Subject: New bathroom faucet for single-hole basins

Hello,

We fit out apartments and hotels in North America. We need a single-lever faucet with a swivel spout for basins with one hole, about 60,000 a year. The basins have their own drains, so the faucet needs no drain control.

The hole is 35 mm in decks up to 35 mm thick, and its centre can be only 50 mm from the wall. The stop valves are 3/8 inch compression, about 350 mm below the deck. Our plumbers want to clamp the faucet by hand and with a screwdriver.

Guests fill jugs and wash their hair. Please give us at least 190 mm clear under the outlet and 130 mm of reach, with the stream leaning 10 to 30 degrees forward. Overall height is 330 mm at most. The spout should swing 100 to 140 degrees in all between firm stops, and stay where it is left. With the lever parked upright, opening it should give cold water.

Supply pressure goes up to 10 bar, with water from 5 to 70 °C. Flow must not exceed 5 L/min. Our service vans carry aerator inserts for M18 x 1 housings, and guests' limescale means we change them often.

The lever must work with 22 N or less, for accessibility. People will also lean on things: 100 N at the outlet, downward or sideways against a stop, or at the end of the lever, must not break or loosen anything. The valve should last 500,000 cycles. Wetted metal must meet the 0.25 % lead limit for drinking water.

The complete faucet, with hoses and clamp, should stay under 1.8 kg. It has to match our nickel bathroom fittings.

Regards,
Purchasing, bathroom fittings

## Design

## What the loads come to

The outlet will end up about 155 mm in front of the swivel axis and 220 mm above the deck. That turns 100 N into three load cases:

- **Down at the outlet:** 100 N x 155 mm = 15.5 N m of bending in the swivel.
- **Sideways against a stop:** the same 15.5 N m, now as torque on the stop.
- **Sideways on the whole faucet:** 100 N x 220 mm = 22 N m at the deck. Tipping about the foot's 23 mm radius, the clamp must hold about 1 kN.

A blocked outlet at 10 bar also tries to lift the spout out of its socket.

## Choices that shape the faucet

| Question | Taken | Weighed against it | Why that loses |
|---|---|---|---|
| Where the lever goes | Boss on the right side | Lever on top, behind the spout | The body's back is 31.5 mm from the wall, too little for a hand |
| Valve | Bought 25 mm ceramic cartridge | 35 mm cartridge | With the same walls its boss is 45 mm, wider than the 37 mm body |
| Spout | Bent tube, 1.2 mm wall | Casting, 3 mm wall | About 280 g heavier, so 1.88 kg in all |
| Body | Casting | Machined block | The block, 46 x 70 x 104 mm, weighs 2.8 kg |
| Swing stop | Lug on the spigot's tip | The retaining screw in a slot | See below |
| Deck fixing | Hollow M32 shank | Single M8 stud | A stud lets the foot wander in the 35 mm hole; the shank allows 1.5 mm |

## Spout shape

A 22 mm tube rises 106 mm, bends through 160° on a 77 mm radius and ends in a short straight. This puts the stream 20° forward and the top at 298 mm. The radius is 3.5 tube diameters, which suits mandrel bending.

Both ends are reamed to 20.1 mm for brazed inserts, leaving 0.95 mm of wall. Just beyond the lower insert, 15.5 N m gives 49 MPa.

## A swivel that turns, seals and stops

The spigot's 18.4 mm journal turns in two PEEK bushes, so brass does not rub on brass. Their centres are 9.8 mm apart, and 15.5 N m loads each with 1.6 kN. Over 18.4 x 4.6 mm that averages 19 MPa.

Below them a 14 x 2 O-ring runs in a 17.5 mm bore, squeezed 17 %. It seals, and its drag holds the spout in place.

A screw from the back puts a 4.5 mm plain dog into a groove between the bushes, on the dry side of the seal. Blocked at 10 bar, the spout lifts with 1 MPa x 240 mm² = 240 N, which is 15 MPa of shear in the dog. The screw tightens on its own head and cannot clamp the spigot.

The dog could also stop the swing, but 15.5 N m at 7.75 mm radius is 2 kN. Bent over 2.95 mm, the dog would see about 660 MPa. So the stop is a 90° lug on the spigot's tip, working in a cored chamber with two flat shoulders 210° apart. That leaves 120° of swing. The lug bears on about 4.7 x 4.6 mm at 6.2 mm radius, at about 115 MPa. This would be close to the yield of a leaded cast brass; the body's silicon brass is stronger. The stop pushes the lug from one side with 2.5 kN, 20 mm below the upper bush's centre, while the 100 N acts about 120 mm above it. At the right-hand stop the two add up, and the lower bush takes (2.5 kN x 20 mm + 100 N x 120 mm) / 9.8 mm = 6.3 kN, or 74 MPa on average. The upper bush takes 3.9 kN, or 46 MPa. The first is past acetal's yield and the second is too much for it at 70 °C, so both bushes are moulded in bearing-grade PEEK, which stands over 100 MPa at that heat.

## Valve, lever and water

The boss rises 15°. Two pegs take the cartridge's torque, and an M30 x 1 nut clamps it. 100 N across the lever's end, 73 mm from the boss's axis, is 7.3 N m, or 0.4 kN on each peg. Without the nut's grip that is 56 MPa of shear in a 3 mm acetal peg, close to what acetal stands even cold. A dome hides the nut. It is a sphere about the lever's pivot, so the handle's skirt rocks over it without closing the gap.

The lever tilts 25° for flow and turns 100° forward for heat, so the paddle never turns back toward the wall. The cartridge's inlets are mirror images, and cold is led to the one that makes the upright lever run cold.

The smallest drilled waterway is 4.5 mm across. At 4.5 L/min the water runs at 4.7 m/s there, a velocity head of 0.11 bar.

## Holding to the deck

Both hoses pass through the shank's 27 mm bore. A ring nut is spun up by hand, then two M5 screws in its ears push a steel washer against the deck. Against tipping, each needs to give about 0.5 kN. A spout pushed against its stop also turns the foot on the deck with 15.5 N m. At 20 mm radius and a friction of 0.3 this takes 2.6 kN, so each screw must give about 1.3 kN, to be tested on a wet deck. A 35 mm deck, washers, a 2 mm gap and the nut take 51.5 mm of the shank's 56 mm.

## Materials and processes at 60,000 a year

| Piece | Material | Process and what it asks |
|---|---|---|
| Body | Silicon brass CC768S | Gravity die cast with sand cores, machined from four sides, nickel plated; blended boss, passages that straight drills reach |
| Spout tube | Brass C260 | Drawn, mandrel bent, ends reamed, plated; one radius |
| Spigot, outlet ring, aerator sleeve | Silicon brass CW724R | Turned from bar; lug milled; ring and sleeve plated |
| Shank, cartridge nut | Brass C360 | Turned and threaded |
| Ring nut | Brass CW617N | Hot forged, drilled, tapped; 5° draft |
| Handle | Zinc | Hot-chamber die cast, polished, plated; socket drawn along the post |
| Dome | ABS | Injection moulded, plated |
| Bushes | PEEK, bearing grade | Injection moulded in a hot mould; gripping ribs |
| Handle and rear plugs | TPE | Injection moulded; soft bead |
| Spout screw | Stainless 304 | Cold headed, thread rolled, passivated |
| Base seal, rubber washer | EPDM | Die cut from sheet |
| Steel washer | Steel S355 | Stamped, zinc plated |

Leaded brasses such as CC754S and CW617N hold up to 2.5 % lead, ten times the limit. So the wetted cast and turned pieces are silicon brass with at most 0.1 %, which also resists dezincification. The tube's C260 has at most 0.07 %. The shank, cartridge nut and ring nut stay dry and may be leaded.

**Bought:** cartridge, 4.5 L/min aerator insert with washer, two 470 mm braided hoses, O-rings, M5 x 8 set screw and M5 x 16 clamp screws.

## Order of assembly

1. Braze the spigot and outlet ring into the tube, then polish and plate.
2. Screw the shank into the body with thread locker.
3. Fit the cartridge, nut with O-ring, dome, handle, set screw and plug.
4. Press in the lower bush, then the upper. Push in the spout with its O-ring.
5. Fit the rear screw, check the swing and add its plug.
6. Screw in the aerator.
7. Fit the base seal, washers, ring nut and clamp screws, then the hoses. Test for leaks and flow.

The plumber removes the clamp and refits it under the deck.

## Verdict on each target

| Target | Verdict |
|---|---|
| 35 mm hole, decks to 35 mm | Met: 32 mm shank, 51.5 of 56 mm used |
| 50 mm to the wall | Met: the handle's heel reaches about 30 mm back at full hot flow |
| 3/8 inch valves 350 mm down | Met: hoses hang about 410 mm |
| Clamped by hand and screwdriver | Met |
| 190 mm clear, 130 mm reach | Met: 216 mm at the outlet's lowest edge; 155 mm |
| Stream 10 to 30° forward | Met: 20° |
| Height 330 mm | Met: 298 mm |
| Swing 100 to 140°, firm stops | Met: 120° |
| Spout stays put | To be tested; about 3 N at the outlet should move it |
| Cold when upright | Met |
| 10 bar, 5 to 70 °C | To be tested for leaks on every faucet |
| 5 L/min | To be tested at 10 bar: the insert is rated 4.5 L/min, at a pressure not stated |
| M18 x 1 inserts | Met: the sleeve has the M18 x 1 thread and a 14.3 mm bore for the 14.2 mm insert |
| Lever 22 N | To be tested: this is 1.8 N m at the pivot, and the cartridge's friction is not stated |
| 100 N on spout and lever | Not shown: the lower bush takes 74 MPa on average, and PEEK stands over 100 MPa, but its edges may go past that. The bushes and the cartridge must change as below, then be tested, the swivel hot and against both stops, the clamp on a wet deck |
| 500,000 cycles | **Missed:** the cartridge is rated for 70,000 |
| 0.25 % lead | Met in the pieces made: at most 0.1 % in the silicon brass and 0.07 % in the tube. Open for the bought hoses' metal ends, whose lead is not stated |
| 1.8 kg | Met: about 1.6 kg |
| Nickel match | To be compared with a sample of your fittings: the metal and dome are brushed nickel; the plugs are grey and a black bush rim shows |

**Weak spots**

- **Bushes:** under a downward load their edges carry far more than the average, and bed in. The estimate is 80 MPa for acetal, and PEEK is stiffer, so its edges carry more. How long PEEK bears that without creeping is not known, so 100 N is a brief load only. Against the right-hand stop the lower bush's average alone is 74 MPa, so its edges may go past what PEEK stands and leave some play, which 100 N must not do. Before release the bushes must be made longer or set farther apart. The swivel must be tested hot with 100 N against both stops. PEEK costs far more than acetal.
- **Brass:** the shop has no lead-free silicon brass, so CC768S and CW724R have to be bought in. No leaded brass may stand in for them. The hoses' metal ends are wetted too, and must be ordered to the same 0.25 % limit.
- **Cartridge:** a 25 mm unit rated for 500,000 cycles has to be found, and the body's ports and peg holes, the nut and the handle's socket checked against it. Its pegs and inner stops must also take 100 N at the lever's end.
- **Casting:** the body's middle is nearly solid, which risks shrinkage between the ports. The die gets a large feeder and an insulating coat there, and the first casting is sawn through the ports.

The model that follows still has the 70,000-cycle cartridge and the 4.6 mm bushes, 9.8 mm apart. The faucet should not go on sale until both have been changed.

design.py (build123d, millimetres) builds the pieces and their assembly, and ends with product, the parts list, where each made piece names the folder of its shop programs. Its other words: bodies: what moves as one, the first standing still; joins: how the copies of a body hold; joints: a tree, each at 0 in the pose drawn; holds_by: the pair that keeps a setting, or hand, or load; flexible: thin and springy; stops: copies that meet at the end of a range; order: each copy with the way it comes from, and how far; show: about six seconds of the product at work; stands: false if it is held, hung or bolted down; mounted: what a wall, door or bench holds; yearly: how many are made in a year; spec: the ratings, loads, sizes and flows of such a product.

FILE: design.py
import math

from build123d import *


UP = (Align.CENTER, Align.CENTER, Align.MIN)
DOWN = (Align.CENTER, Align.CENTER, Align.MAX)
EDGE = 0.4  # chamfer on cut edges
PRESS = 0.08  # oversize of a plastic piece that is pressed in
PLAY = 0.1  # off a turned diameter that runs or is brazed in a bore

# Body; z = 0 is the deck
BODY_D, BODY_H, BODY_EDGE = 37, 104, 1
FOOT_D, FOOT_H, FOOT_EDGE, FOOT_BLEND = 46, 4.5, 2.5, 1.5
BOSS_D, BOSS_L, BOSS_Z, BOSS_RISE, BOSS_BLEND = 35, 43.5, 65, 15, 4
RECESS_D, RECESS_DEPTH = 23.5, 2  # round the foot of the spout
BUSH_BORE, BUSH_FLOOR = 21, 87.6
SEAL_BORE, SEAL_FLOOR, LEAD_IN = 17.5, 82, 1  # seat of the spout's O-ring
CHAMBER_R, CHAMBER_FLOOR, CHAMBER_TOP, CHAMBER_TURN, CAST_R = 10.5, 76, 82.5, -35, 1.5  # cored room in which the spout's lug swings
WAY_W, WAY_FROM, WAY_TO, WAY_FLOOR, PORT_WALL = 7.5, 2.5, 14.5, 57.5, 2.6  # cored way of the mixed water
SCREW_Z, SCREW_SEAT, SCREW_BORE, SCREW_RELIEF = 95, 15.5, 10, (6.6, 1.5)  # counterbores of the spout screw in the back
SEAT_D, SEAT_DEPTH = 43, 1.6  # holds the base seal
SHANK_SEAT, WELL_D, WELL_H = 16, 28, 44  # room for the shank and the hose ends
POCKET_D, POCKET_FLOOR, NUT_BORE_DEPTH, PEG_HOLE, PEG_DEPTH = 25.3, 21, 12, 3.2, 3.5  # along the boss
INLET_D, INLET_PITCH, INLET_BORE, INLET_BORE_DEPTH, INLET_DEPTH = 8, 0.75, 9.5, 7, 14  # M8 x 0.75 hose ports
PORT_END = {"cold": -7.4, "hot": 4.5, "mixed": 3}  # x at which each port ends

# Spout
TUBE_D, TUBE_WALL, HEIGHT, BEND_R, BEND, TAIL = 22, 1.2, 298, 77, 160, 6
SWIVEL = 60  # to each side
SOCKET_D, SOCKET_SPARE = 20.1, 0.3  # both ends of the tube are reamed for the braze, a little deeper than the laps
COLLAR_D, COLLAR_H, BUSH_L, BUSH_PLAY, BUSH_RIBS = 22.5, 1, 4.6, 0.08, 16  # a bush above the spout screw and one below it; the play is as fitted
FLANGE_H, LAP, JOURNAL_D, JOURNAL_L, SPIGOT_L, SPIGOT_BORE, NOSE_GAP = 1, 8, 18.4, 15, 20.6, 7, 0.15
SPOUT_RING, SPOUT_RING_Z, GLAND_W, STRETCH = (14, 2), 85, 2.7, 0.2  # O-ring 14 x 2 and its groove
LUG_L, LUG_ANGLE, WAIST_D, WAIST_W = 5, 90, 11.8, 4.8  # stop lug on the spigot's tip, and groove for the screw's dog
SCREW_D, SCREW_PITCH, SCREW_L, SCREW_HEAD, SCREW_KEY, DOG = 6, 0.75, 4.8, (8, 1.5), (3, 2.2), (4.5, 4.4)  # spout screw, M6 x 0.75
AERATOR_D, AERATOR_PITCH, SLEEVE_H, SLEEVE_NECK, RELIEF_W = 18, 1, 11, 4.5, 1  # M18 x 1 aerator thread
INSERT_D, INSERT_L, INSERT_TOP, LIP_D, MOUTH_D = 14.2, 10.5, 3.45, 12.8, 16
AERATOR_WASHER = (15.6, 11, 1.8)
OUTLET_SEAT, OUTLET_L, OUTLET_FLANGE = 5, 6, 0.8

# Cartridge of 25 mm, its nut and the dome
CARTRIDGE_D, SHOULDER, CARTRIDGE_COLLAR, COLLAR_TOP, PIVOT = 25, 21, 20, 28, 23
POST, POST_L, TILT, SWEEP = 8, 19, 25, 100  # the stock 25 mm unit; the post is measured from its pivot
PORT_D, PORT_R, PEG_D, PEG_L, PEGS = 4.5, 6.25, 3, 3, [(-8, 4.6), (8, 4.6)]
NUT_D, NUT_PITCH, NUT_SKIRT, NUT_FLANGE, NUT_H, NUT_BORE = 30, 1, 6.5, 1.5, 9.8, 20.5  # M30 x 1; heights from the bearing face
NUT_AF, NUT_CORNERS, NUT_HEX_H, NUT_BEVEL = 24, 26.8, 5, 0.8  # for a 24 mm socket
DOME_RING, DOME_GLAND = (24, 2), 2.4  # O-ring 24 x 2 and the width of its groove
DOME_R, DOME_WALL, DOME_BORE, DOME_EYE, DOME_TOP, PRY_NOTCH = 16.5, 1.1, 27.7, 25.6, 9.1, (5, 3, 1)

# Handle, from the cartridge's pivot: z along the boss, y toward the tip
ROUND = 0.55  # the fullness of a quarter circle
HANDLE_ROWS = [  # z, top, height of the top corners, their fullness
    (0, 18.1, 17.6, ROUND), (6, 18.2, 17.6, ROUND), (12, 18.3, 17.6, ROUND), (18, 18.5, 17.6, ROUND), (25.5, 19.2, 17.6, 0.57), (30.5, 27, 17, 0.8),
    (36, 41, 15, 0.9), (41.5, 56, 13, 0.9), (45.5, 67, 10, 0.85), (48, 72.6, 8, 0.78), (52, 73.2, 8, 0.78), (58, 73.6, 8, 0.78)]
SKIRT_HALF, SKIRT_HEEL, SKIRT_FLARE, HEEL_FLARE, PADDLE_TAPER = 18.3, 18.3, 1, 4, 2.7
MOUTH, MOUTH_LEAN = 3.6, 6.5  # the skirt's rim leans, so that the gap widens toward the heel
BACK, BACK_EDGE, HANDLE_WALL = 31, 1, 2
BACK_CROWN = [  # height, bulge; the back is hollow behind the root to thin the casting
    (-60, 0.5), (-20, 0.5), (0, 0), (14, -2.5), (28, -5), (44, -3), (64, -0.5), (82, -0.5), (120, -0.5)]
SKIRT_BORE, SKIRT_DROP, DRAFT, ROCK_GAP, CORE_EDGE = 34.4, 0.2, 1, 0.5, 0.6  # the skirt passes over the boss when open
SOCKET_FROM, SOCKET_WALL, SOCKET_PLAY, SOCKET_DRAFT, SOCKET_CORE = 10, 2.2, 0.05, 0.5, (4.3, 6)  # along the post
RIB_W, RIB_FROM, BLOCK_EDGE = 7, 12.4, 3  # round the set screw and the socket
GRUB_Z, PLUG_D, PLUG_TOP = 16, 6, 14.7  # along and across the post
GRUB_D, GRUB_L = 5, 8
PLUG_H, REAR_PLUG_H, PLUG_WALL, BEAD_Z, BEAD_PRESS = 2, 2.5, 0.8, 0.7, 0.4  # the bead is over the hole's size

# Under the deck
SHANK_D, SHANK_PITCH, SHANK_BORE, SHANK_BELOW, NOSE_D, NOSE_L = 32, 1.5, 27, 56, 30, 6  # M32 x 1.5, for a 35 mm hole
NOTCH_W, NOTCH_DEPTH = 5, 3  # for the driving key
DECK = 22  # the clamp is drawn for this deck and opens to 41
BASE_SEAL, RUBBER_WASHER, STEEL_WASHER = (SEAT_D, 36, 2), (50, SHANK_D, 2), (51, 32.5, 3)  # outside, inside, thickness
RING_D, RING_H, EAR_D, EAR_X, RING_AF, RING_HEX_H, FORGE_DRAFT = 42, 7, 12, 22, 37, 2.5, 5
CLAMP_D, CLAMP_L, CLAMP_GAP = 5, 16, 2
HOSE_L, HOSE_D, HOSE_BORE, FERRULE_D, HOSE_TIP, HOSE_RING, HOSE_RING_Z = 470, 10, 5.5, 11.5, 12.5, (7, 1.5), 3.2

# Places
BOSS_AXIS = Vector(math.cos(math.radians(BOSS_RISE)), 0, math.sin(math.radians(BOSS_RISE)))
BOSS = Plane((0, 0, BOSS_Z), x_dir=(0, 1, 0), z_dir=BOSS_AXIS).location
FLOOR = BOSS * Pos(0, 0, POCKET_FLOOR) * Rot(0, 0, 180 + SWEEP / 2)  # the cartridge has its inlets on the lever's side
HINGE = BOSS * Pos(0, 0, POCKET_FLOOR + PIVOT)
SHUT = Rot(-TILT / 2, 0, 0)
POST_AXIS = Plane(HINGE * SHUT).z_dir
GRUB = SHUT * Pos(0, 0, GRUB_Z) * Rot(-90, 0, 0)  # square to the post
# The inlets are mirror images. Cold takes the upper one, so that the upright lever runs cold.
PORTS = {name: FLOOR * Rot(0, 0, 120 * k) * Pos(0, PORT_R) for k, name in enumerate(("mixed", "cold", "hot"))}
PORT_DEPTH = {name: (PORTS[name].position.X - x) / BOSS_AXIS.X for name, x in PORT_END.items()}
INLETS = {name: PORTS[name].position - BOSS_AXIS * PORT_DEPTH[name] for name in ("cold", "hot")}  # where riser and port meet
REAR = Pos(0, 0, SCREW_Z) * Rot(-90, 0, 0)
COLLAR_Z = BODY_H - RECESS_DEPTH
FLANGE_Z = COLLAR_Z + COLLAR_H
TUBE_Z = FLANGE_Z + FLANGE_H
TUBE_RISE = HEIGHT - TUBE_D / 2 - BEND_R - TUBE_Z
OUTLET = Pos(0, -BEND_R, TUBE_Z + TUBE_RISE) * Rot(BEND, 0, 0) * Pos(0, BEND_R, TAIL) * Rot(180, 0, 0)
LAP_D = SOCKET_D - PLAY
SEAL_D = SEAL_BORE - 2 * NOSE_GAP
DOME_RING_Z = NUT_FLANGE + DOME_GLAND / 2
LIP_Z = INSERT_TOP - INSERT_L
DOME_BASE = BOSS_L - POCKET_FLOOR - PIVOT
WASHER_Z = -DECK - RUBBER_WASHER[2] - STEEL_WASHER[2]
SHANK_L = SHANK_BELOW + SHANK_SEAT
DECK_Z = HOSE_L - HOSE_TIP - WELL_H  # the hoses hang down to the floor
TAP = Pos(0, 0, DECK_Z)


def body_outside():
    with BuildPart() as outside:
        Cylinder(BODY_D / 2, BODY_H, align=UP, rotation=(0, 0, 180))
        with Locations(BOSS * Rot(0, 0, 90)):
            Cylinder(BOSS_D / 2, BOSS_L, align=UP)
        fillet(outside.edges().filter_by(GeomType.BSPLINE), BOSS_BLEND)
        Cylinder(FOOT_D / 2, FOOT_H, align=UP, rotation=(0, 0, 180))
        root, rim = outside.edges().filter_by(GeomType.CIRCLE).filter_by_position(Axis.Z, FOOT_H, FOOT_H).sort_by(SortBy.RADIUS)
        fillet(rim, FOOT_EDGE)
        fillet(root, FOOT_BLEND)
    return outside.part


def sector(radius, angle):
    """Centred on the side toward which the lug points when the spout stands straight."""
    with BuildSketch() as plan:
        with BuildLine():
            rim = CenterArc((0, 0), radius, CHAMBER_TURN - 90 - angle / 2, angle)
            Polyline(rim @ 1, (0, 0), rim @ 0)
        make_face()
    return plan.sketch


def body_chamber():
    with BuildPart() as chamber:
        with BuildSketch(Plane.XY.offset(CHAMBER_FLOOR)) as plan:  # its two flat shoulders stop the lug
            add(sector(CHAMBER_R, LUG_ANGLE + 2 * SWIVEL))
            fillet(plan.vertices().sort_by_distance((0, 0))[1:], CAST_R)
            Rectangle(WAY_W, CHAMBER_R, align=(Align.CENTER, Align.MIN), rotation=CHAMBER_TURN)
        extrude(amount=CHAMBER_TOP - CHAMBER_FLOOR)
        fillet(chamber.faces().sort_by(Axis.Z)[0].edges(), CAST_R - 0.1)
        with BuildPart() as way:
            with Locations(Rot(0, 0, CHAMBER_TURN) * Pos(0, WAY_FROM, WAY_FLOOR)):
                Box(WAY_W, WAY_TO - WAY_FROM, CHAMBER_TOP - WAY_FLOOR, align=(Align.CENTER, Align.MIN, Align.MIN))
            fillet(way.edges(), 2 * CAST_R)
        with Locations(PORTS["cold"]):  # the water rises behind the cold port, and passes over it
            Cylinder(PORT_D / 2 + PORT_WALL, PORT_DEPTH["cold"], align=DOWN, mode=Mode.SUBTRACT)
    return chamber.part


def make_body():
    with BuildPart() as body:
        add(body_outside())
        fillet([edge for face in body.faces().filter_by(GeomType.PLANE) if face.center().Z > BOSS_Z for edge in face.edges()], BODY_EDGE)
        add(body_chamber(), mode=Mode.SUBTRACT)
        with BuildSketch(Plane.XZ):
            # spout socket
            Polygon((0, SEAL_FLOOR), (SEAL_BORE / 2, SEAL_FLOOR), (SEAL_BORE / 2, BUSH_FLOOR - LEAD_IN),
                    (SEAL_BORE / 2 + LEAD_IN * math.tan(math.radians(30)), BUSH_FLOOR), (BUSH_BORE / 2, BUSH_FLOOR), (BUSH_BORE / 2, COLLAR_Z),
                    (RECESS_D / 2, COLLAR_Z), (RECESS_D / 2, BODY_H), (0, BODY_H), align=None)
            # seal seat, shank thread and hose well
            Polygon((0, 0), (SEAT_D / 2, 0), (SEAT_D / 2, SEAT_DEPTH), (SHANK_D / 2, SEAT_DEPTH), (SHANK_D / 2, SHANK_SEAT - 2 * SHANK_PITCH),
                    ((SHANK_D - SHANK_PITCH) / 2, SHANK_SEAT - 2 * SHANK_PITCH), ((SHANK_D - SHANK_PITCH) / 2, SHANK_SEAT),
                    (WELL_D / 2, SHANK_SEAT), (WELL_D / 2, WELL_H), (0, WELL_H), align=None)
        revolve(axis=Axis.Z, mode=Mode.SUBTRACT)
        for inlet in INLETS.values():  # hose ports and risers
            with Locations((inlet.X, inlet.Y, WELL_H)):
                Cone(INLET_BORE / 2 + LEAD_IN * math.tan(math.radians(30)), INLET_BORE / 2, LEAD_IN, align=UP, mode=Mode.SUBTRACT)
                Cylinder(INLET_BORE / 2, INLET_BORE_DEPTH, align=UP, mode=Mode.SUBTRACT)
                Cylinder(INLET_D / 2, INLET_DEPTH, align=UP, mode=Mode.SUBTRACT)
                Cylinder((INLET_D - INLET_PITCH) / 2, inlet.Z + PORT_D / 2 + 0.5 - WELL_H, align=UP, mode=Mode.SUBTRACT)
        with Locations(BOSS * Pos(0, 0, BOSS_L)):  # cartridge pocket and nut thread
            Cylinder(POCKET_D / 2, BOSS_L - POCKET_FLOOR, align=DOWN, mode=Mode.SUBTRACT)
            Cylinder((NUT_D - NUT_PITCH) / 2, NUT_BORE_DEPTH, align=DOWN, mode=Mode.SUBTRACT)
            Cylinder(NUT_D / 2, NUT_BORE_DEPTH - 2 * NUT_PITCH, align=DOWN, mode=Mode.SUBTRACT)
        for name, port in PORTS.items():
            with Locations(port):
                Cylinder(PORT_D / 2, PORT_DEPTH[name], align=DOWN, mode=Mode.SUBTRACT)
        with Locations(*[FLOOR * Pos(peg) for peg in PEGS]):
            Cylinder(PEG_HOLE / 2, PEG_DEPTH, align=DOWN, mode=Mode.SUBTRACT)
        with Locations(REAR):  # thread of the spout screw, and the seat of its head and plug
            Cylinder(SCREW_D / 2, BODY_D, align=UP, mode=Mode.SUBTRACT)
        with Locations(REAR * Pos(0, 0, SCREW_SEAT)):
            Cylinder(SCREW_BORE / 2, BODY_D, align=UP, mode=Mode.SUBTRACT)
            Cylinder(SCREW_RELIEF[0] / 2, SCREW_RELIEF[1], align=DOWN, mode=Mode.SUBTRACT)
    return body.part


def make_spout_tube():
    with BuildPart() as tube:
        with BuildLine(Plane.YZ) as path:
            Line((0, 0), (0, TUBE_RISE))
            arch = JernArc((0, TUBE_RISE), (0, 1), BEND_R, BEND)
            Line(arch @ 1, arch @ 1 + (arch % 1) * (TAIL - OUTLET_FLANGE))
        with BuildSketch():
            Circle(TUBE_D / 2)
            Circle(TUBE_D / 2 - TUBE_WALL, mode=Mode.SUBTRACT)
        sweep(path=path.line)
        Cylinder(SOCKET_D / 2, LAP + SOCKET_SPARE, align=UP, mode=Mode.SUBTRACT)
        with Locations(Pos(0, 0, -TUBE_Z) * OUTLET):
            Cylinder(SOCKET_D / 2, OUTLET_L + SOCKET_SPARE, align=UP, mode=Mode.SUBTRACT)
    return tube.part


def make_spigot():
    with BuildPart() as spigot:
        Cylinder(SEAL_D / 2, SPIGOT_L + LUG_L, align=DOWN)  # the nose stays clear of the O-ring's bore
        Cylinder(JOURNAL_D / 2, JOURNAL_L, align=DOWN)
        with Locations((0, 0, -JOURNAL_L)):
            Cone(SEAL_D / 2, JOURNAL_D / 2, (JOURNAL_D - SEAL_D) / 2, align=DOWN)
        Cylinder(TUBE_D / 2, FLANGE_H, align=UP)
        Cylinder(LAP_D / 2, FLANGE_H + LAP, align=UP)
        ends = spigot.edges().filter_by(GeomType.CIRCLE).sort_by(Axis.Z)
        chamfer([ends[0], ends[-1]], EDGE)
        Hole(SPIGOT_BORE / 2)
        for z, d, width in ((SPOUT_RING_Z, SPOUT_RING[0] + STRETCH, GLAND_W), (SCREW_Z, WAIST_D, WAIST_W)):  # grooves of the O-ring and the dog
            with BuildSketch(Plane.XY.offset(z - FLANGE_Z)):
                Circle(JOURNAL_D)
                Circle(d / 2, mode=Mode.SUBTRACT)
            extrude(amount=width / 2, both=True, mode=Mode.SUBTRACT)
        with BuildSketch(Plane.XY.offset(-SPIGOT_L)):  # the tip is cut away but for the stop lug
            Circle(JOURNAL_D)
            add(sector(JOURNAL_D, LUG_ANGLE), mode=Mode.SUBTRACT)
        extrude(amount=-LUG_L, mode=Mode.SUBTRACT)
    return spigot.part


def make_spout_screw():  # its head seats in the body, and its plain dog keeps the spout in
    with BuildPart() as screw:
        Cylinder(DOG[0] / 2, SCREW_L + DOG[1], align=DOWN)
        Cylinder(SCREW_HEAD[0] / 2, SCREW_HEAD[1], align=UP)
        ends = screw.edges().group_by(Axis.Z)
        chamfer(ends[0] + ends[-1], EDGE / 2)
        Cylinder((SCREW_D - 0.65 * SCREW_PITCH) / 2, SCREW_PITCH, align=DOWN)  # run-out of the rolled thread
        with Locations((0, 0, -SCREW_PITCH)):
            Cylinder(SCREW_D / 2, SCREW_L - SCREW_PITCH, align=DOWN)
        with BuildSketch(Plane.XY.offset(SCREW_HEAD[1])):
            RegularPolygon(SCREW_KEY[0] / 2, 6, major_radius=False)
        extrude(amount=-SCREW_KEY[1], mode=Mode.SUBTRACT)
    return screw.part


def bush(collar_h):
    with BuildPart() as ring:
        Cylinder((BUSH_BORE + PRESS) / 2, BUSH_L, align=DOWN)
        chamfer(ring.edges().group_by(Axis.Z)[0], EDGE)
        with PolarLocations(BUSH_BORE / 2 + 0.8, BUSH_RIBS):  # flutes between the ribs that grip
            Cylinder(1, BUSH_L, align=DOWN, mode=Mode.SUBTRACT)
        if collar_h:
            Cylinder(COLLAR_D / 2, collar_h, align=UP)
        Hole((JOURNAL_D + BUSH_PLAY + PRESS) / 2)  # the bore closes by the oversize as the bush is pressed in
        chamfer(ring.faces().sort_by(Axis.Z)[-1].inner_wires()[0].edges(), EDGE)  # it leads the O-ring in
    return ring.part


def make_swivel_bush():
    return bush(COLLAR_H)


def make_lower_bush():
    return bush(0)


def make_outlet_ring():
    with BuildPart() as ring:
        Cylinder(LAP_D / 2, OUTLET_L, align=UP)
        chamfer(ring.edges().group_by(Axis.Z)[-1], EDGE)
        Cylinder(TUBE_D / 2, OUTLET_FLANGE, align=UP)  # it seats on the tube's end, and is polished flush with it
        Hole(AERATOR_WASHER[1] / 2)
        Cylinder(AERATOR_D / 2, OUTLET_SEAT, align=UP, mode=Mode.SUBTRACT)
        with Locations((0, 0, OUTLET_SEAT)):  # thread relief
            Cylinder(AERATOR_D / 2 + 0.1, RELIEF_W, align=DOWN, mode=Mode.SUBTRACT)
    return ring.part


def make_aerator_sleeve():
    with BuildPart() as sleeve:
        Cylinder(TUBE_D / 2, SLEEVE_H, align=DOWN)
        chamfer(sleeve.edges().filter_by(GeomType.CIRCLE), EDGE / 2)
        Cylinder(AERATOR_D / 2 - 0.7 * AERATOR_PITCH, RELIEF_W, align=UP)  # thread relief
        with Locations((0, 0, RELIEF_W)):
            Cylinder(AERATOR_D / 2, SLEEVE_NECK - RELIEF_W, align=UP)
        chamfer(sleeve.edges().group_by(Axis.Z)[-1], EDGE)
        with BuildSketch(Plane.XZ):  # flared mouth, lip under the insert, seat of the washer
            Polygon((0, -SLEEVE_H), (MOUTH_D / 2, -SLEEVE_H), (LIP_D / 2, LIP_Z - 1), (LIP_D / 2, LIP_Z), ((INSERT_D + PLAY) / 2, LIP_Z),
                    ((INSERT_D + PLAY) / 2, INSERT_TOP), (AERATOR_WASHER[0] / 2 + PLAY, INSERT_TOP),
                    (AERATOR_WASHER[0] / 2 + PLAY, SLEEVE_NECK), (0, SLEEVE_NECK), align=None)
        revolve(axis=Axis.Z, mode=Mode.SUBTRACT)
    return sleeve.part

def make_cartridge_nut():
    with BuildPart() as nut:
        with Locations((0, 0, NUT_FLANGE)):  # the threaded skirt reaches down round the cartridge
            Cylinder(NUT_D / 2, NUT_FLANGE + NUT_SKIRT, align=DOWN)
        chamfer(nut.edges().filter_by(GeomType.CIRCLE), 0.7 * NUT_PITCH)
        Cylinder(NUT_CORNERS / 2, NUT_H - NUT_BEVEL, align=UP)
        with Locations((0, 0, NUT_H)):
            Cone(NUT_CORNERS / 2, NUT_AF / 2 - PLAY, NUT_BEVEL, align=DOWN)
        with BuildSketch(Plane.XY.offset(NUT_H)):  # flats for a socket spanner
            Circle(NUT_D)
            RegularPolygon(NUT_AF / 2, 6, major_radius=False, mode=Mode.SUBTRACT)
        extrude(amount=-NUT_HEX_H, mode=Mode.SUBTRACT)
        with BuildSketch(Plane.XY.offset(NUT_FLANGE)):  # O-ring groove
            Circle(NUT_D)
            Circle((DOME_RING[0] + STRETCH) / 2, mode=Mode.SUBTRACT)
        extrude(amount=DOME_GLAND, mode=Mode.SUBTRACT)
        Hole(NUT_BORE / 2)
        Cylinder(POCKET_D / 2 + PLAY, NUT_SKIRT, align=DOWN, mode=Mode.SUBTRACT)
    return nut.part

def make_dome():
    with BuildPart() as dome:
        with BuildSketch(Plane.XZ):  # a sphere about the pivot, on a short straight rim
            Circle(DOME_R)
            Rectangle(2 * DOME_R, DOME_R, align=(Align.CENTER, Align.MAX))
            with Locations((DOME_EYE / 2, DOME_BASE)):
                Rectangle(DOME_R, DOME_TOP - DOME_BASE, align=(Align.MIN, Align.MIN), mode=Mode.INTERSECT)
            with BuildSketch(mode=Mode.SUBTRACT):  # its bore grips the O-ring
                Circle(DOME_R - DOME_WALL)
                Polygon((0, DOME_BASE), (DOME_BORE / 2 + EDGE, DOME_BASE), (DOME_BORE / 2, DOME_BASE + 0.6),
                        (DOME_BORE / 2 - 0.2, DOME_R), (0, DOME_R), align=None, mode=Mode.INTERSECT)
        revolve(axis=Axis.Z)
        with Locations((0, -DOME_R, DOME_BASE)):  # a blade prises it off here
            Box(*PRY_NOTCH, align=UP, mode=Mode.SUBTRACT)
    return dome.part


def eased(rows):
    """The rows with their corners cut."""
    between = [[u + (v - u) * t for u, v in zip(a, b)] for a, b in zip(rows, rows[1:]) for t in (0.25, 0.75)]
    return [rows[0], *between[1:-1], rows[-1]]


def handle_section(z, top, corner, fullness):
    """Two leaning flanks between a round heel and a top whose corners grow squarer up the paddle."""
    half = SKIRT_HALF + (z - MOUTH) * math.tan(math.radians(SKIRT_FLARE))
    heel = SKIRT_HEEL + (z - MOUTH) * math.tan(math.radians(HEEL_FLARE))

    def flank(y, side):
        return Vector(side * (half - y * math.tan(math.radians(PADDLE_TAPER))), y, z)

    def quarter(start, apex, end, full):
        return Edge.make_bezier(start, start + (apex - start) * full, end + (apex - end) * full, end)

    low, high = Vector(0, -heel, z), Vector(0, top, z)
    return Face(Wire([
        quarter(low, flank(-heel, 1), flank(-0.5, 1), ROUND),
        Edge.make_line(flank(-0.5, 1), flank(top - corner, 1)),
        quarter(flank(top - corner, 1), flank(top, 1), high, fullness),
        quarter(high, flank(top, -1), flank(top - corner, -1), fullness),
        Edge.make_line(flank(top - corner, -1), flank(-0.5, -1)),
        quarter(flank(-0.5, -1), flank(-heel, -1), low, ROUND)]))


def handle_back(inset=0):
    """What lies behind the paddle's back, which stands upright when the tap is shut."""
    wide = 2 * SKIRT_HALF
    with BuildPart() as back:
        for height, bulge in eased(BACK_CROWN):
            with BuildSketch(Pos(0, 0, -inset) * Rot(BOSS_RISE, 0, 0) * Pos(0, height, BACK) * Rot(90, 0, 0)):
                with BuildLine():
                    crown = Bezier((-wide, -3 * bulge), (0, 5 * bulge), (wide, -3 * bulge))
                    Polyline(crown @ 1, (wide, 2 * BACK), (-wide, 2 * BACK), crown @ 0)
                make_face()
        loft()
    return back.part


def handle_casting():
    """Its inside is drawn along the post, so that the socket is cast to size."""
    rim = Plane(Pos(0, 0, MOUTH) * Rot(-MOUTH_LEAN, 0, 0))
    sections = [handle_section(*row) for row in eased(eased(HANDLE_ROWS))]
    with BuildPart() as room:  # inside the skirt, round the socket block and the screw's rib
        with BuildSketch(Pos(0, -SKIRT_DROP)):
            Circle(SKIRT_BORE / 2)
        extrude(amount=2 * BACK, taper=DRAFT)
        for along in (-5, 2 * BACK):  # the heel's wall leans with the post
            with BuildSketch(rim.moved(Pos(Plane(SHUT).z_dir * along + Vector(0, -SKIRT_DROP)))):
                Circle(SKIRT_BORE / 2 + 0.1 - along * math.tan(math.radians(DRAFT)))
        loft(mode=Mode.INTERSECT)
        with BuildPart(mode=Mode.SUBTRACT):  # the rib clears the dome
            with BuildSketch(Pos(0, POST / 2)):
                Rectangle(RIB_W, SKIRT_BORE, align=(Align.CENTER, Align.MIN))
            extrude(amount=2 * BACK, taper=-DRAFT)
            add(split(Sphere(DOME_R + ROCK_GAP, mode=Mode.PRIVATE), Plane(SHUT).offset(RIB_FROM), Keep.BOTTOM, mode=Mode.PRIVATE), mode=Mode.SUBTRACT)
        with BuildSketch(Plane(SHUT).offset(SOCKET_FROM)):
            RectangleRounded(POST + 2 * SOCKET_WALL, POST + 2 * SOCKET_WALL, BLOCK_EDGE)
        extrude(amount=BACK, taper=-DRAFT, mode=Mode.SUBTRACT)
        add(handle_back(HANDLE_WALL), mode=Mode.SUBTRACT)
        fillet(room.faces().sort_by(Axis.Z)[-1].edges(), CORE_EDGE)
    with BuildPart() as socket:  # cast to size along the post, and cored on behind the post's end
        with BuildSketch(Plane(SHUT).offset(POST_L)):
            Rectangle(POST + SOCKET_PLAY, POST + SOCKET_PLAY)
        extrude(amount=SOCKET_FROM - POST_L - 1, taper=-SOCKET_DRAFT)
        with BuildSketch(Plane(SHUT).offset(POST_L + BACK)):
            RectangleRounded(*SOCKET_CORE, 0.6)
        extrude(amount=-BACK, taper=-DRAFT)
        add(handle_back(HANDLE_WALL), mode=Mode.SUBTRACT)
    with BuildPart() as handle:
        loft(sections)
        add(handle_back(), mode=Mode.SUBTRACT)
        fillet(handle.faces().sort_by(SortBy.AREA)[-1].edges(), BACK_EDGE)
        split(bisect_by=rim)
        add([room.part, socket.part], mode=Mode.SUBTRACT)
    return handle.part


def make_handle():
    with BuildPart() as handle:
        add(handle_casting())
        with Locations(GRUB):  # M5
            Cylinder(GRUB_D / 2, PLUG_TOP, align=UP, mode=Mode.SUBTRACT)
        with Locations(GRUB * Pos(0, 0, PLUG_TOP - PLUG_H)):
            Cylinder(PLUG_D / 2, 2 * PLUG_H + 1, align=UP, mode=Mode.SUBTRACT)
    return handle.part


def plug(d, height):
    with BuildPart() as cap:
        Cylinder((d + PRESS) / 2, height, align=UP)
        chamfer(cap.edges().group_by(Axis.Z)[0], 0.2)
        fillet(cap.edges().group_by(Axis.Z)[-1], 0.3)
        with Locations((0, 0, BEAD_Z)):
            Torus((d + BEAD_PRESS) / 2 - 0.5, 0.5)
        with BuildSketch():  # hollow underneath
            Circle(d / 2 - PLUG_WALL)
        extrude(amount=height - PLUG_WALL, taper=DRAFT, mode=Mode.SUBTRACT)
    return cap.part


def make_handle_plug():
    return plug(PLUG_D, PLUG_H)


def make_rear_plug():  # it caps the screw's head
    return plug(SCREW_BORE, REAR_PLUG_H)


def make_shank():
    with BuildPart() as shank:
        Cylinder(SHANK_D / 2, SHANK_L - NOSE_L + 1, align=UP)
        chamfer(shank.edges().filter_by(GeomType.CIRCLE), (SHANK_D - NOSE_D) / 2)
        Cylinder(NOSE_D / 2, SHANK_L, align=UP)  # the nose seats in the body
        Hole(SHANK_BORE / 2)
        Box(NOTCH_W, 2 * SHANK_D, NOTCH_DEPTH, align=UP, mode=Mode.SUBTRACT)
    return shank.part


def washer(outside, inside, thickness):
    with BuildPart() as ring:
        Cylinder(outside / 2, thickness, align=UP)
        Hole(inside / 2)
    return ring.part


def make_base_seal():  # it stands proud of the foot until the deck squeezes it
    return washer(*BASE_SEAL)


def make_rubber_washer():
    return washer(*RUBBER_WASHER)


def make_steel_washer():
    return washer(*STEEL_WASHER)


def ring_nut_forging():
    lean = math.acos((RING_D - EAR_D) / 2 / EAR_X)
    with BuildPart() as forging:
        with BuildSketch():  # a ring drawn out to two ears
            with BuildLine():
                hub = CenterArc((0, 0), RING_D / 2, math.degrees(lean), 180 - 2 * math.degrees(lean))
                ear = CenterArc((EAR_X, 0), EAR_D / 2, -math.degrees(lean), 2 * math.degrees(lean))
                flank = Line(ear @ 1, hub @ 0)
                mirror([hub, flank], Plane.XZ)
                add([flank.rotate(Axis.Z, 180), ear.rotate(Axis.Z, 180)])
                mirror(flank, Plane.YZ)
            make_face()
        extrude(amount=RING_H / 2, both=True, taper=FORGE_DRAFT)
        levels = forging.edges().group_by(Axis.Z)
        fillet(levels[0] + levels[-1], 1)
        with BuildSketch(Plane.XY.offset(-RING_H / 2)) as hexagon:
            RegularPolygon(RING_AF / 2, 6, major_radius=False, rotation=30)
            fillet(hexagon.vertices(), 14)
        extrude(amount=-RING_HEX_H, taper=FORGE_DRAFT)
    return forging.part


def make_ring_nut():
    with BuildPart() as nut:
        add(ring_nut_forging())
        Hole(SHANK_D / 2)
        with Locations((-EAR_X, 0), (EAR_X, 0)):
            Hole(CLAMP_D / 2)
    return nut.part


def make_cartridge_body():
    with BuildPart() as body:
        Cylinder(CARTRIDGE_D / 2, SHOULDER, align=UP)
        with BuildSketch(Plane.XY.offset(0.3 * SHOULDER)):  # the band where the base is clipped to the housing
            Circle(CARTRIDGE_D / 2)
            Circle(CARTRIDGE_D / 2 - 0.8, mode=Mode.SUBTRACT)
        extrude(amount=1.2, mode=Mode.SUBTRACT)
        Cylinder(CARTRIDGE_COLLAR / 2, COLLAR_TOP, align=UP)
        chamfer(body.edges().group_by(Axis.Z)[-1], 0.6)
        with Locations((0, 0, COLLAR_TOP)):  # the carrier's seat
            Cylinder(CARTRIDGE_COLLAR / 2 - 1.8, 18, mode=Mode.SUBTRACT)
        with PolarLocations(PORT_R, 3, start_angle=90):
            Cylinder(PORT_D / 2, 8, mode=Mode.SUBTRACT)
            Cylinder(PORT_D / 2 + 1.5, 4, mode=Mode.SUBTRACT)
        with Locations(*PEGS):
            Cylinder(PEG_D / 2, PEG_L, align=DOWN)
    return body.part


def make_cartridge_seals():
    with BuildPart() as seals:
        with BuildSketch(Plane.XY.offset(-0.8)):  # they stand out of the underside, to be pressed on the tap's floor
            with PolarLocations(PORT_R, 3, start_angle=90):
                Circle(PORT_D / 2 + 1.42)
                Circle(PORT_D / 2, mode=Mode.SUBTRACT)
        extrude(amount=2.75)
    return seals.part


def make_cartridge_carrier():
    with BuildPart() as carrier:
        with Locations((0, 0, COLLAR_TOP - 0.3)):
            Cylinder(CARTRIDGE_COLLAR / 2 - 1.9, 8.6, align=DOWN)
            Box(POST + 0.2, 1.25 * POST + 1, 20, mode=Mode.SUBTRACT)  # the slot in which the post tilts
        with Locations(Location((0, 0, PIVOT), (0, 90, 0))):
            Cylinder(1.55, CARTRIDGE_COLLAR - 6, mode=Mode.SUBTRACT)
    return carrier.part


def make_cartridge_post():
    with BuildPart() as post:
        with Locations((0, 0, PIVOT - 2.5)):
            Box(POST, POST, POST_L + 2.5, align=UP)
        chamfer(post.edges().group_by(Axis.Z)[-1], 0.7)
        with Locations(Location((0, 0, PIVOT), (0, 90, 0))):
            Cylinder(1.5, CARTRIDGE_COLLAR - 6.4)  # the pin on which it tilts
    return post.part


def make_aerator_insert():
    with BuildPart() as insert:
        with Locations((0, 0, INSERT_TOP)):
            Cylinder(INSERT_D / 2, INSERT_L, align=DOWN)
            Cylinder(LIP_D / 2 - PLAY, INSERT_L + 0.7, align=DOWN)
            Hole(AERATOR_WASHER[1] / 2, 1)
        with BuildSketch():  # the honeycomb that straightens the stream
            with Locations(*[p for p in HexLocations(1.15, 9, 9).local_locations if p.position.length < INSERT_D / 2 - 2.2]):
                RegularPolygon(0.9, 6, major_radius=False)
        extrude(amount=SLEEVE_H, both=True, mode=Mode.SUBTRACT)
    return insert.part


def make_hose():
    land, groove = (INLET_BORE - PLAY) / 2, HOSE_RING[0] / 2
    with BuildPart() as hose:
        with BuildSketch(Plane.XZ):  # crimped end with its O-ring groove and M8 x 0.75 tip
            Polygon((0, -20), (FERRULE_D / 2, -20), (FERRULE_D / 2, 0), (land, 0), (land, HOSE_RING_Z - 1.1), (groove, HOSE_RING_Z - 1.1),
                    (groove, HOSE_RING_Z + 1.1), (land, HOSE_RING_Z + 1.1), (land, INLET_BORE_DEPTH - 1), (INLET_D / 2, INLET_BORE_DEPTH - 1),
                    (INLET_D / 2, HOSE_TIP), (0, HOSE_TIP), align=None)
        revolve(axis=Axis.Z)
        with BuildLine(Plane.XZ) as path:
            Line((0, HOSE_TIP), (0, -HOSE_L / 2))
            splay = JernArc((0, -HOSE_L / 2), (0, -1), 500, 5)
            run = Line(splay @ 1, splay @ 1 + (splay % 1) * (HOSE_L / 2 - HOSE_TIP - splay.length))
        end = Plane(run @ 1, x_dir=(0, 1, 0), z_dir=-(run % 1))
        with BuildSketch(Plane.XY.offset(-20)):
            Circle(HOSE_D / 2)
        sweep(path=Wire([Line((0, 0, -20), splay @ 0).edge(), splay.edge(), run.edge()]))
        with Locations(end):
            Cylinder(FERRULE_D / 2, 35, align=UP)
        with BuildSketch(end):  # 3/8 compression nut, 9/16-24
            RegularPolygon(8.5, 6, major_radius=False)
        extrude(amount=13)
        with Locations(end):
            Hole(14.3 / 2, 8)
        with BuildSketch(Plane.XY.offset(HOSE_TIP)):
            Circle(HOSE_BORE / 2)
        sweep(path=path.line, mode=Mode.SUBTRACT)
    return hose.part


def o_ring(bore, cord):
    with BuildPart() as ring:
        Torus((bore + cord) / 2, cord / 2)
    return ring.part


def set_screw(d, length):  # ISO 4026
    with BuildPart() as screw:
        Cylinder(d / 2, length, align=DOWN)
        chamfer(screw.edges().group_by(Axis.Z)[0], 0.6)
        with BuildSketch():
            RegularPolygon(d / 4, 6, major_radius=False)
        extrude(amount=-0.6 * d, mode=Mode.SUBTRACT)
    return screw.part


def make_clamp_screw():  # ISO 7045 M5 x 16
    with BuildPart() as screw:
        Cylinder(4.75, 3.7, align=UP)
        fillet(screw.edges().group_by(Axis.Z)[-1], 2)
        Cylinder(CLAMP_D / 2, CLAMP_L, align=DOWN)
        with Locations((0, 0, 3.7)):
            Box(4.8, 1, 2.4, align=DOWN, mode=Mode.SUBTRACT)
            Box(1, 4.8, 2.4, align=DOWN, mode=Mode.SUBTRACT)
    return screw.part


if __name__ == "__main__":
    hose, hose_ring, clamp_screw = make_hose(), o_ring(*HOSE_RING), make_clamp_screw()
    hose_places = [Pos(p.X, p.Y, WELL_H) * Rot(0, 0, turn) for p, turn in zip(INLETS.values(), (55, 235))]  # the hot one hangs to the left
    nut_place = BOSS * Pos(0, 0, POCKET_FLOOR + SHOULDER)
    assembly = Compound(children=[
        TAP * make_body(),  # Body-1
        TAP * Pos(0, 0, TUBE_Z) * make_spout_tube(),  # Spout tube-1
        TAP * Pos(0, 0, FLANGE_Z) * make_spigot(),  # Spigot-1
        TAP * Pos(0, 0, SPOUT_RING_Z) * o_ring(*SPOUT_RING),  # Spout O-ring-1
        TAP * Pos(0, 0, COLLAR_Z) * make_swivel_bush(),  # Swivel bush-1
        TAP * Pos(0, 0, BUSH_FLOOR + BUSH_L) * make_lower_bush(),  # Lower bush-1
        TAP * REAR * Pos(0, 0, SCREW_SEAT) * make_spout_screw(),  # Spout screw, thread lock-1
        TAP * REAR * Pos(0, 0, SCREW_SEAT) * make_rear_plug(),  # Rear plug-1
        TAP * OUTLET * make_outlet_ring(),  # Outlet ring-1
        TAP * OUTLET * make_aerator_sleeve(),  # Aerator sleeve-1
        TAP * OUTLET * make_aerator_insert(),  # Aerator insert-1
        TAP * OUTLET * Pos(0, 0, INSERT_TOP) * washer(*AERATOR_WASHER),  # Aerator washer-1
        TAP * FLOOR * make_cartridge_body(),  # Cartridge body-1
        TAP * FLOOR * Pos(0, 0, PLAY) * make_cartridge_seals(),  # Cartridge seal-1
        TAP * HINGE * Pos(0, 0, -PIVOT) * make_cartridge_carrier(),  # Cartridge carrier-1
        TAP * HINGE * SHUT * Pos(0, 0, -PIVOT) * make_cartridge_post(),  # Cartridge post-1
        TAP * nut_place * make_cartridge_nut(),  # Cartridge nut-1
        TAP * nut_place * Pos(0, 0, DOME_RING_Z) * o_ring(*DOME_RING),  # Dome O-ring-1
        TAP * HINGE * make_dome(),  # Dome-1
        TAP * HINGE * make_handle(),  # Handle-1
        TAP * HINGE * GRUB * Pos(0, 0, POST / 2 + GRUB_L) * set_screw(GRUB_D, GRUB_L),  # Handle screw, thread lock-1
        TAP * HINGE * GRUB * Pos(0, 0, PLUG_TOP - PLUG_H) * make_handle_plug(),  # Handle plug-1
        TAP * Pos(0, 0, -SHANK_BELOW) * make_shank(),  # Shank-1
        TAP * Pos(0, 0, SEAT_DEPTH - BASE_SEAL[2]) * make_base_seal(),  # Base seal-1
        TAP * Pos(0, 0, WASHER_Z + STEEL_WASHER[2]) * make_rubber_washer(),  # Rubber washer-1
        TAP * Pos(0, 0, WASHER_Z) * make_steel_washer(),  # Steel washer-1
        TAP * Pos(0, 0, WASHER_Z - CLAMP_GAP - RING_H / 2) * make_ring_nut(),  # Ring nut-1
        *[TAP * Pos(x, 0, WASHER_Z - CLAMP_L) * Rot(180, 0, 0) * clamp_screw for x in (-EAR_X, EAR_X)],  # Clamp screw
        TAP * hose_places[0] * hose,  # Supply hose, cold-1
        TAP * hose_places[1] * hose,  # Supply hose, hot-1
        *[TAP * place * Pos(0, 0, HOSE_RING_Z) * hose_ring for place in hose_places],  # Hose O-ring
    ])


def thread(male, d, pitch, start, end, place=Location()):
    return {"male": male, "d": d, "pitch": pitch, "from": (place * Pos(0, 0, start)).position, "to": (place * Pos(0, 0, end)).position}


NICKEL = "brushed nickel"
CARTRIDGE = "mixer ceramic cartridge 25 mm, post 8 square"
AERATOR = "tap aerator insert for M18x1, 4.5 L/min, with washer"
HOSE = "braided tap connector hose M8x0.75 to 3/8 compression, 470 mm, 10 bar"
product = {
    "name": "Single-lever basin mixer tap with swivel spout",
    "yearly": 60000,
    "pieces": {
        "Body": {"folder": "body", "material": "brass CC768S", "finish": NICKEL, "threads": [
            thread(False, SHANK_D, SHANK_PITCH, SEAT_DEPTH, SHANK_SEAT - 2 * SHANK_PITCH),
            thread(False, NUT_D, NUT_PITCH, BOSS_L, BOSS_L - NUT_BORE_DEPTH + 2 * NUT_PITCH, BOSS),
            thread(False, SCREW_D, SCREW_PITCH, SCREW_SEAT - SCREW_RELIEF[1], BUSH_BORE / 2, REAR)]},
        "Spout tube": {"folder": "spout_tube", "material": "brass C260", "finish": NICKEL},
        "Spigot": {"folder": "spigot", "material": "brass CW724R", "finish": "brass"},  # its flange is plated with the tube
        "Outlet ring": {"folder": "outlet_ring", "material": "brass CW724R", "finish": NICKEL,
                        "threads": [thread(False, AERATOR_D, AERATOR_PITCH, 0, OUTLET_SEAT - RELIEF_W)]},
        "Aerator sleeve": {"folder": "aerator_sleeve", "material": "brass CW724R", "finish": NICKEL,
                           "threads": [thread(True, AERATOR_D, AERATOR_PITCH, RELIEF_W, SLEEVE_NECK)]},
        "Swivel bush": {"folder": "swivel_bush", "material": "PEEK", "finish": "black plastic"},  # bearing grade, as is the lower bush
        "Lower bush": {"folder": "lower_bush", "material": "PEEK", "finish": "black plastic"},
        "Spout screw, thread lock": {"folder": "spout_screw", "material": "stainless steel 304", "finish": "stainless steel",
                                     "threads": [thread(True, SCREW_D, SCREW_PITCH, -SCREW_PITCH, -SCREW_L)]},
        "Rear plug": {"folder": "rear_plug", "material": "TPE", "finish": "grey plastic", "flexible": True},
        "Cartridge nut": {"folder": "cartridge_nut", "material": "brass C360", "finish": "brass",
                          "threads": [thread(True, NUT_D, NUT_PITCH, -NUT_SKIRT, NUT_FLANGE)]},
        "Dome": {"folder": "dome", "material": "ABS", "finish": NICKEL},
        "Handle": {"folder": "handle", "material": "zinc", "finish": NICKEL},
        "Handle plug": {"folder": "handle_plug", "material": "TPE", "finish": "grey plastic", "flexible": True},
        "Shank": {"folder": "shank", "material": "brass C360", "finish": "brass",
                  "threads": [thread(True, SHANK_D, SHANK_PITCH, 0, SHANK_L - NOSE_L + 1)]},
        "Base seal": {"folder": "base_seal", "material": "rubber EPDM", "finish": "black rubber"},
        "Rubber washer": {"folder": "rubber_washer", "material": "rubber EPDM", "finish": "black rubber"},
        "Steel washer": {"folder": "steel_washer", "material": "structural steel S355", "finish": "zinc steel"},
        "Ring nut": {"folder": "ring_nut", "material": "brass CW617N", "finish": "brass",
                     "threads": [thread(False, SHANK_D, SHANK_PITCH, RING_H / 2, -RING_H / 2 - RING_HEX_H)]},
        "Cartridge body": {"bought": CARTRIDGE, "material": "pom", "finish": "white plastic", "grams": 15.4},
        "Cartridge seal": {"bought": CARTRIDGE, "material": "rubber EPDM", "finish": "black rubber", "grams": 0.5, "flexible": True},

        "Cartridge carrier": {"bought": CARTRIDGE, "material": "pom", "finish": "grey plastic", "grams": 2},
        "Cartridge post": {"bought": CARTRIDGE, "material": "brass", "finish": "brass", "grams": 8.7},
        "Aerator insert": {"bought": AERATOR, "material": "pom", "finish": "grey plastic", "grams": 0.9},
        "Aerator washer": {"bought": AERATOR, "material": "rubber EPDM", "finish": "black rubber", "grams": 0.3},
        **{f"Supply hose, {name}": {"bought": f"{HOSE}, marked {mark}", "material": "stainless steel", "finish": "stainless steel", "grams": 85,
                                    "threads": [thread(True, INLET_D, INLET_PITCH, INLET_BORE_DEPTH, HOSE_TIP)]}
           for name, mark in zip(INLETS, ("blue", "red"))},
        "Spout O-ring": {"bought": "ORING 14x2", "material": "rubber EPDM"},
        "Dome O-ring": {"bought": "ORING 24x2", "material": "rubber EPDM"},
        "Hose O-ring": {"bought": "ORING 7x1.5", "material": "rubber EPDM"},
        "Handle screw, thread lock": {"bought": "ISO4026 M5x8", "material": "stainless steel", "finish": "stainless steel"},
        "Clamp screw": {"bought": "ISO7045 M5x16", "material": "stainless steel", "finish": "stainless steel"},
    },

    "bodies": {
        "frame": ["Body-1"],
        "spout": ["Spout tube-1", "Spigot-1", "Spout O-ring-1", "Outlet ring-1", "Aerator sleeve-1", "Aerator insert-1", "Aerator washer-1"],
        "carrier": ["Cartridge carrier-1"],
        "lever": ["Cartridge post-1", "Handle-1", "Handle screw, thread lock-1", "Handle plug-1"],
    },
    "joins": [
        ["Spigot-1", "Spout tube-1", "solder"],  # silver brazed by torch, in a jig that takes the stop lug and the arch
        ["Outlet ring-1", "Spout tube-1", "solder"],  # silver brazed by torch, fed behind the flange and away from the thread
        ["Shank-1", "Body-1", "glue"],  # screwed home on its nose, with thread locker
        ["Swivel bush-1", "Body-1", "press"],  # the ribs grip the reamed bore; its collar is trapped under the spigot's flange
        ["Lower bush-1", "Body-1", "press"],  # likewise; it is trapped under the screw's dog
        ["Rear plug-1", "Body-1", "press"],  # by its soft bead
        ["Handle plug-1", "Handle-1", "press"],  # by its soft bead
        ["Dome-1", "Dome O-ring-1", "press"],  # pushed over the O-ring, and held by its friction
    ],
    "joints": [
        {"name": "swivel", "type": "hinge", "on": "frame", "moves": "spout", "at": [0, 0, DECK_Z + BODY_H], "axis": [0, 0, 1],
         "range": [-SWIVEL, SWIVEL], "holds_by": ["Spout O-ring-1", "Body-1"]},
        # Inside the cartridge, the friction of the ceramic discs holds heat and flow, and lugs end the sweep
        {"name": "heat", "type": "hinge", "on": "frame", "moves": "carrier", "at": (TAP * HINGE).position, "axis": BOSS_AXIS,
         "range": [0, SWEEP], "holds_by": ["Cartridge carrier-1", "Cartridge body-1"]},
        {"name": "flow", "type": "hinge", "on": "carrier", "moves": "lever", "at": (TAP * HINGE).position, "axis": [0, 1, 0],
         "range": [0, TILT], "holds_by": ["Cartridge post-1", "Cartridge carrier-1"]},
    ],
    "stops": [
        {"joint": "swivel", "at": -SWIVEL, "between": ["Spigot-1", "Body-1"]},
        {"joint": "swivel", "at": SWIVEL, "between": ["Spigot-1", "Body-1"]},
        {"joint": "flow", "at": 0, "between": ["Cartridge post-1", "Cartridge carrier-1"]},
        {"joint": "flow", "at": TILT, "between": ["Cartridge post-1", "Cartridge carrier-1"]},
    ],
    "order": [
        {"group": "spout", "steps": [
            {"put": ["Spout tube-1"]},
            {"put": ["Spigot-1"], "from": [0, 0, -1], "travel": 15},
            {"put": ["Outlet ring-1"], "from": -Plane(OUTLET).z_dir, "travel": 15},
            {"put": ["Spout O-ring-1"], "from": [0, 0, -1], "travel": 15}]},
        {"group": "nut", "steps": [
            {"put": ["Cartridge nut-1"]},
            {"put": ["Dome O-ring-1"], "from": BOSS_AXIS, "travel": 10}]},
        {"group": "aerator", "steps": [
            {"put": ["Aerator sleeve-1"]},
            {"put": ["Aerator insert-1", "Aerator washer-1"], "from": Plane(OUTLET).z_dir, "travel": 20}]},
        *[{"group": f"hose {n}", "steps": [
            {"put": [f"Supply hose, {name}-1"]},
            {"put": [f"Hose O-ring-{n}"], "from": [0, 0, 1], "travel": 15}]} for n, name in enumerate(INLETS, 1)],
        {"put": ["Body-1"]},
        {"put": ["Shank-1"], "from": [0, 0, -1], "travel": 20},
        {"put": ["Cartridge body-1", "Cartridge seal-1", "Cartridge carrier-1", "Cartridge post-1"], "from": BOSS_AXIS, "travel": 40},
        {"put": ["@nut"], "from": BOSS_AXIS, "travel": 30},
        {"put": ["Dome-1"], "from": BOSS_AXIS, "travel": 30},
        {"put": ["Handle-1"], "from": POST_AXIS, "travel": 40},
        {"put": ["Handle screw, thread lock-1"], "from": Plane(HINGE * GRUB).z_dir, "travel": 15},
        {"put": ["Handle plug-1"], "from": Plane(HINGE * GRUB).z_dir, "travel": 8},
        {"put": ["Lower bush-1"], "from": [0, 0, 1], "travel": 25},
        {"put": ["Swivel bush-1"], "from": [0, 0, 1], "travel": 20},
        {"put": ["@spout"], "from": [0, 0, 1], "travel": 30},
        {"put": ["Spout screw, thread lock-1"], "from": [0, 1, 0], "travel": 18},
        {"put": ["Rear plug-1"], "from": [0, 1, 0], "travel": 8},
        {"put": ["@aerator"], "from": -Plane(OUTLET).z_dir, "travel": 15},
        # The plumber takes the clamp off again, and refits it under the deck.
        {"put": ["Base seal-1"], "from": [0, 0, -1], "travel": 60},
        {"put": ["Rubber washer-1"], "from": [0, 0, -1], "travel": 40},
        {"put": ["Steel washer-1"], "from": [0, 0, -1], "travel": 40},
        {"put": ["Ring nut-1"], "from": [0, 0, -1], "travel": 35},
        {"put": ["Clamp screw-1", "Clamp screw-2"], "from": [0, 0, -1], "travel": 35},
        {"put": ["@hose 1"], "from": [0, 0, -1], "travel": 120},
        {"put": ["@hose 2"], "from": [0, 0, -1], "travel": 120},
    ],
    "show": [
        {"move": {"flow": TILT}, "seconds": 0.8},
        {"move": {"heat": SWEEP}, "seconds": 1.2},
        {"move": {"swivel": -SWIVEL}, "seconds": 0.9},
        {"move": {"swivel": SWIVEL}, "seconds": 1.4},
        {"move": {"swivel": 0, "heat": 0}, "seconds": 1.1},
        {"move": {"flow": 0}, "seconds": 0.6},
    ],
    "spec": {
        "grams": 1600,
        "mates": [["Body-1", "M8x0.75"], ["Outlet ring-1", "M18x1"], ["Shank-1", "M32x1.5"]],
        "celsius": [5, 70],
        "loads": [{"in": "Body-1", "bar": 10}, {"joint": "flow", "newtons": 100}, {"joint": "swivel", "newtons": 100},
                  {"on": "Spout tube-1", "newtons": 100, "at": (TAP * OUTLET).position, "way": [0, 0, -1]}],
        "flows": [{"of": "water", "bar": 10, "in": (TAP * Pos(p.X, p.Y, WELL_H)).position, "out": (TAP * OUTLET * Pos(0, 0, OUTLET_L + 2)).position,
                   "open": {"flow": TILT, "heat": heat}, "shut": {"flow": 0}, "bore": 4} for p, heat in zip(INLETS.values(), (0, SWEEP))],
    },
    "stands": False,
    "mounted": ["Body-1", "Base seal-1", "Rubber washer-1"],
}
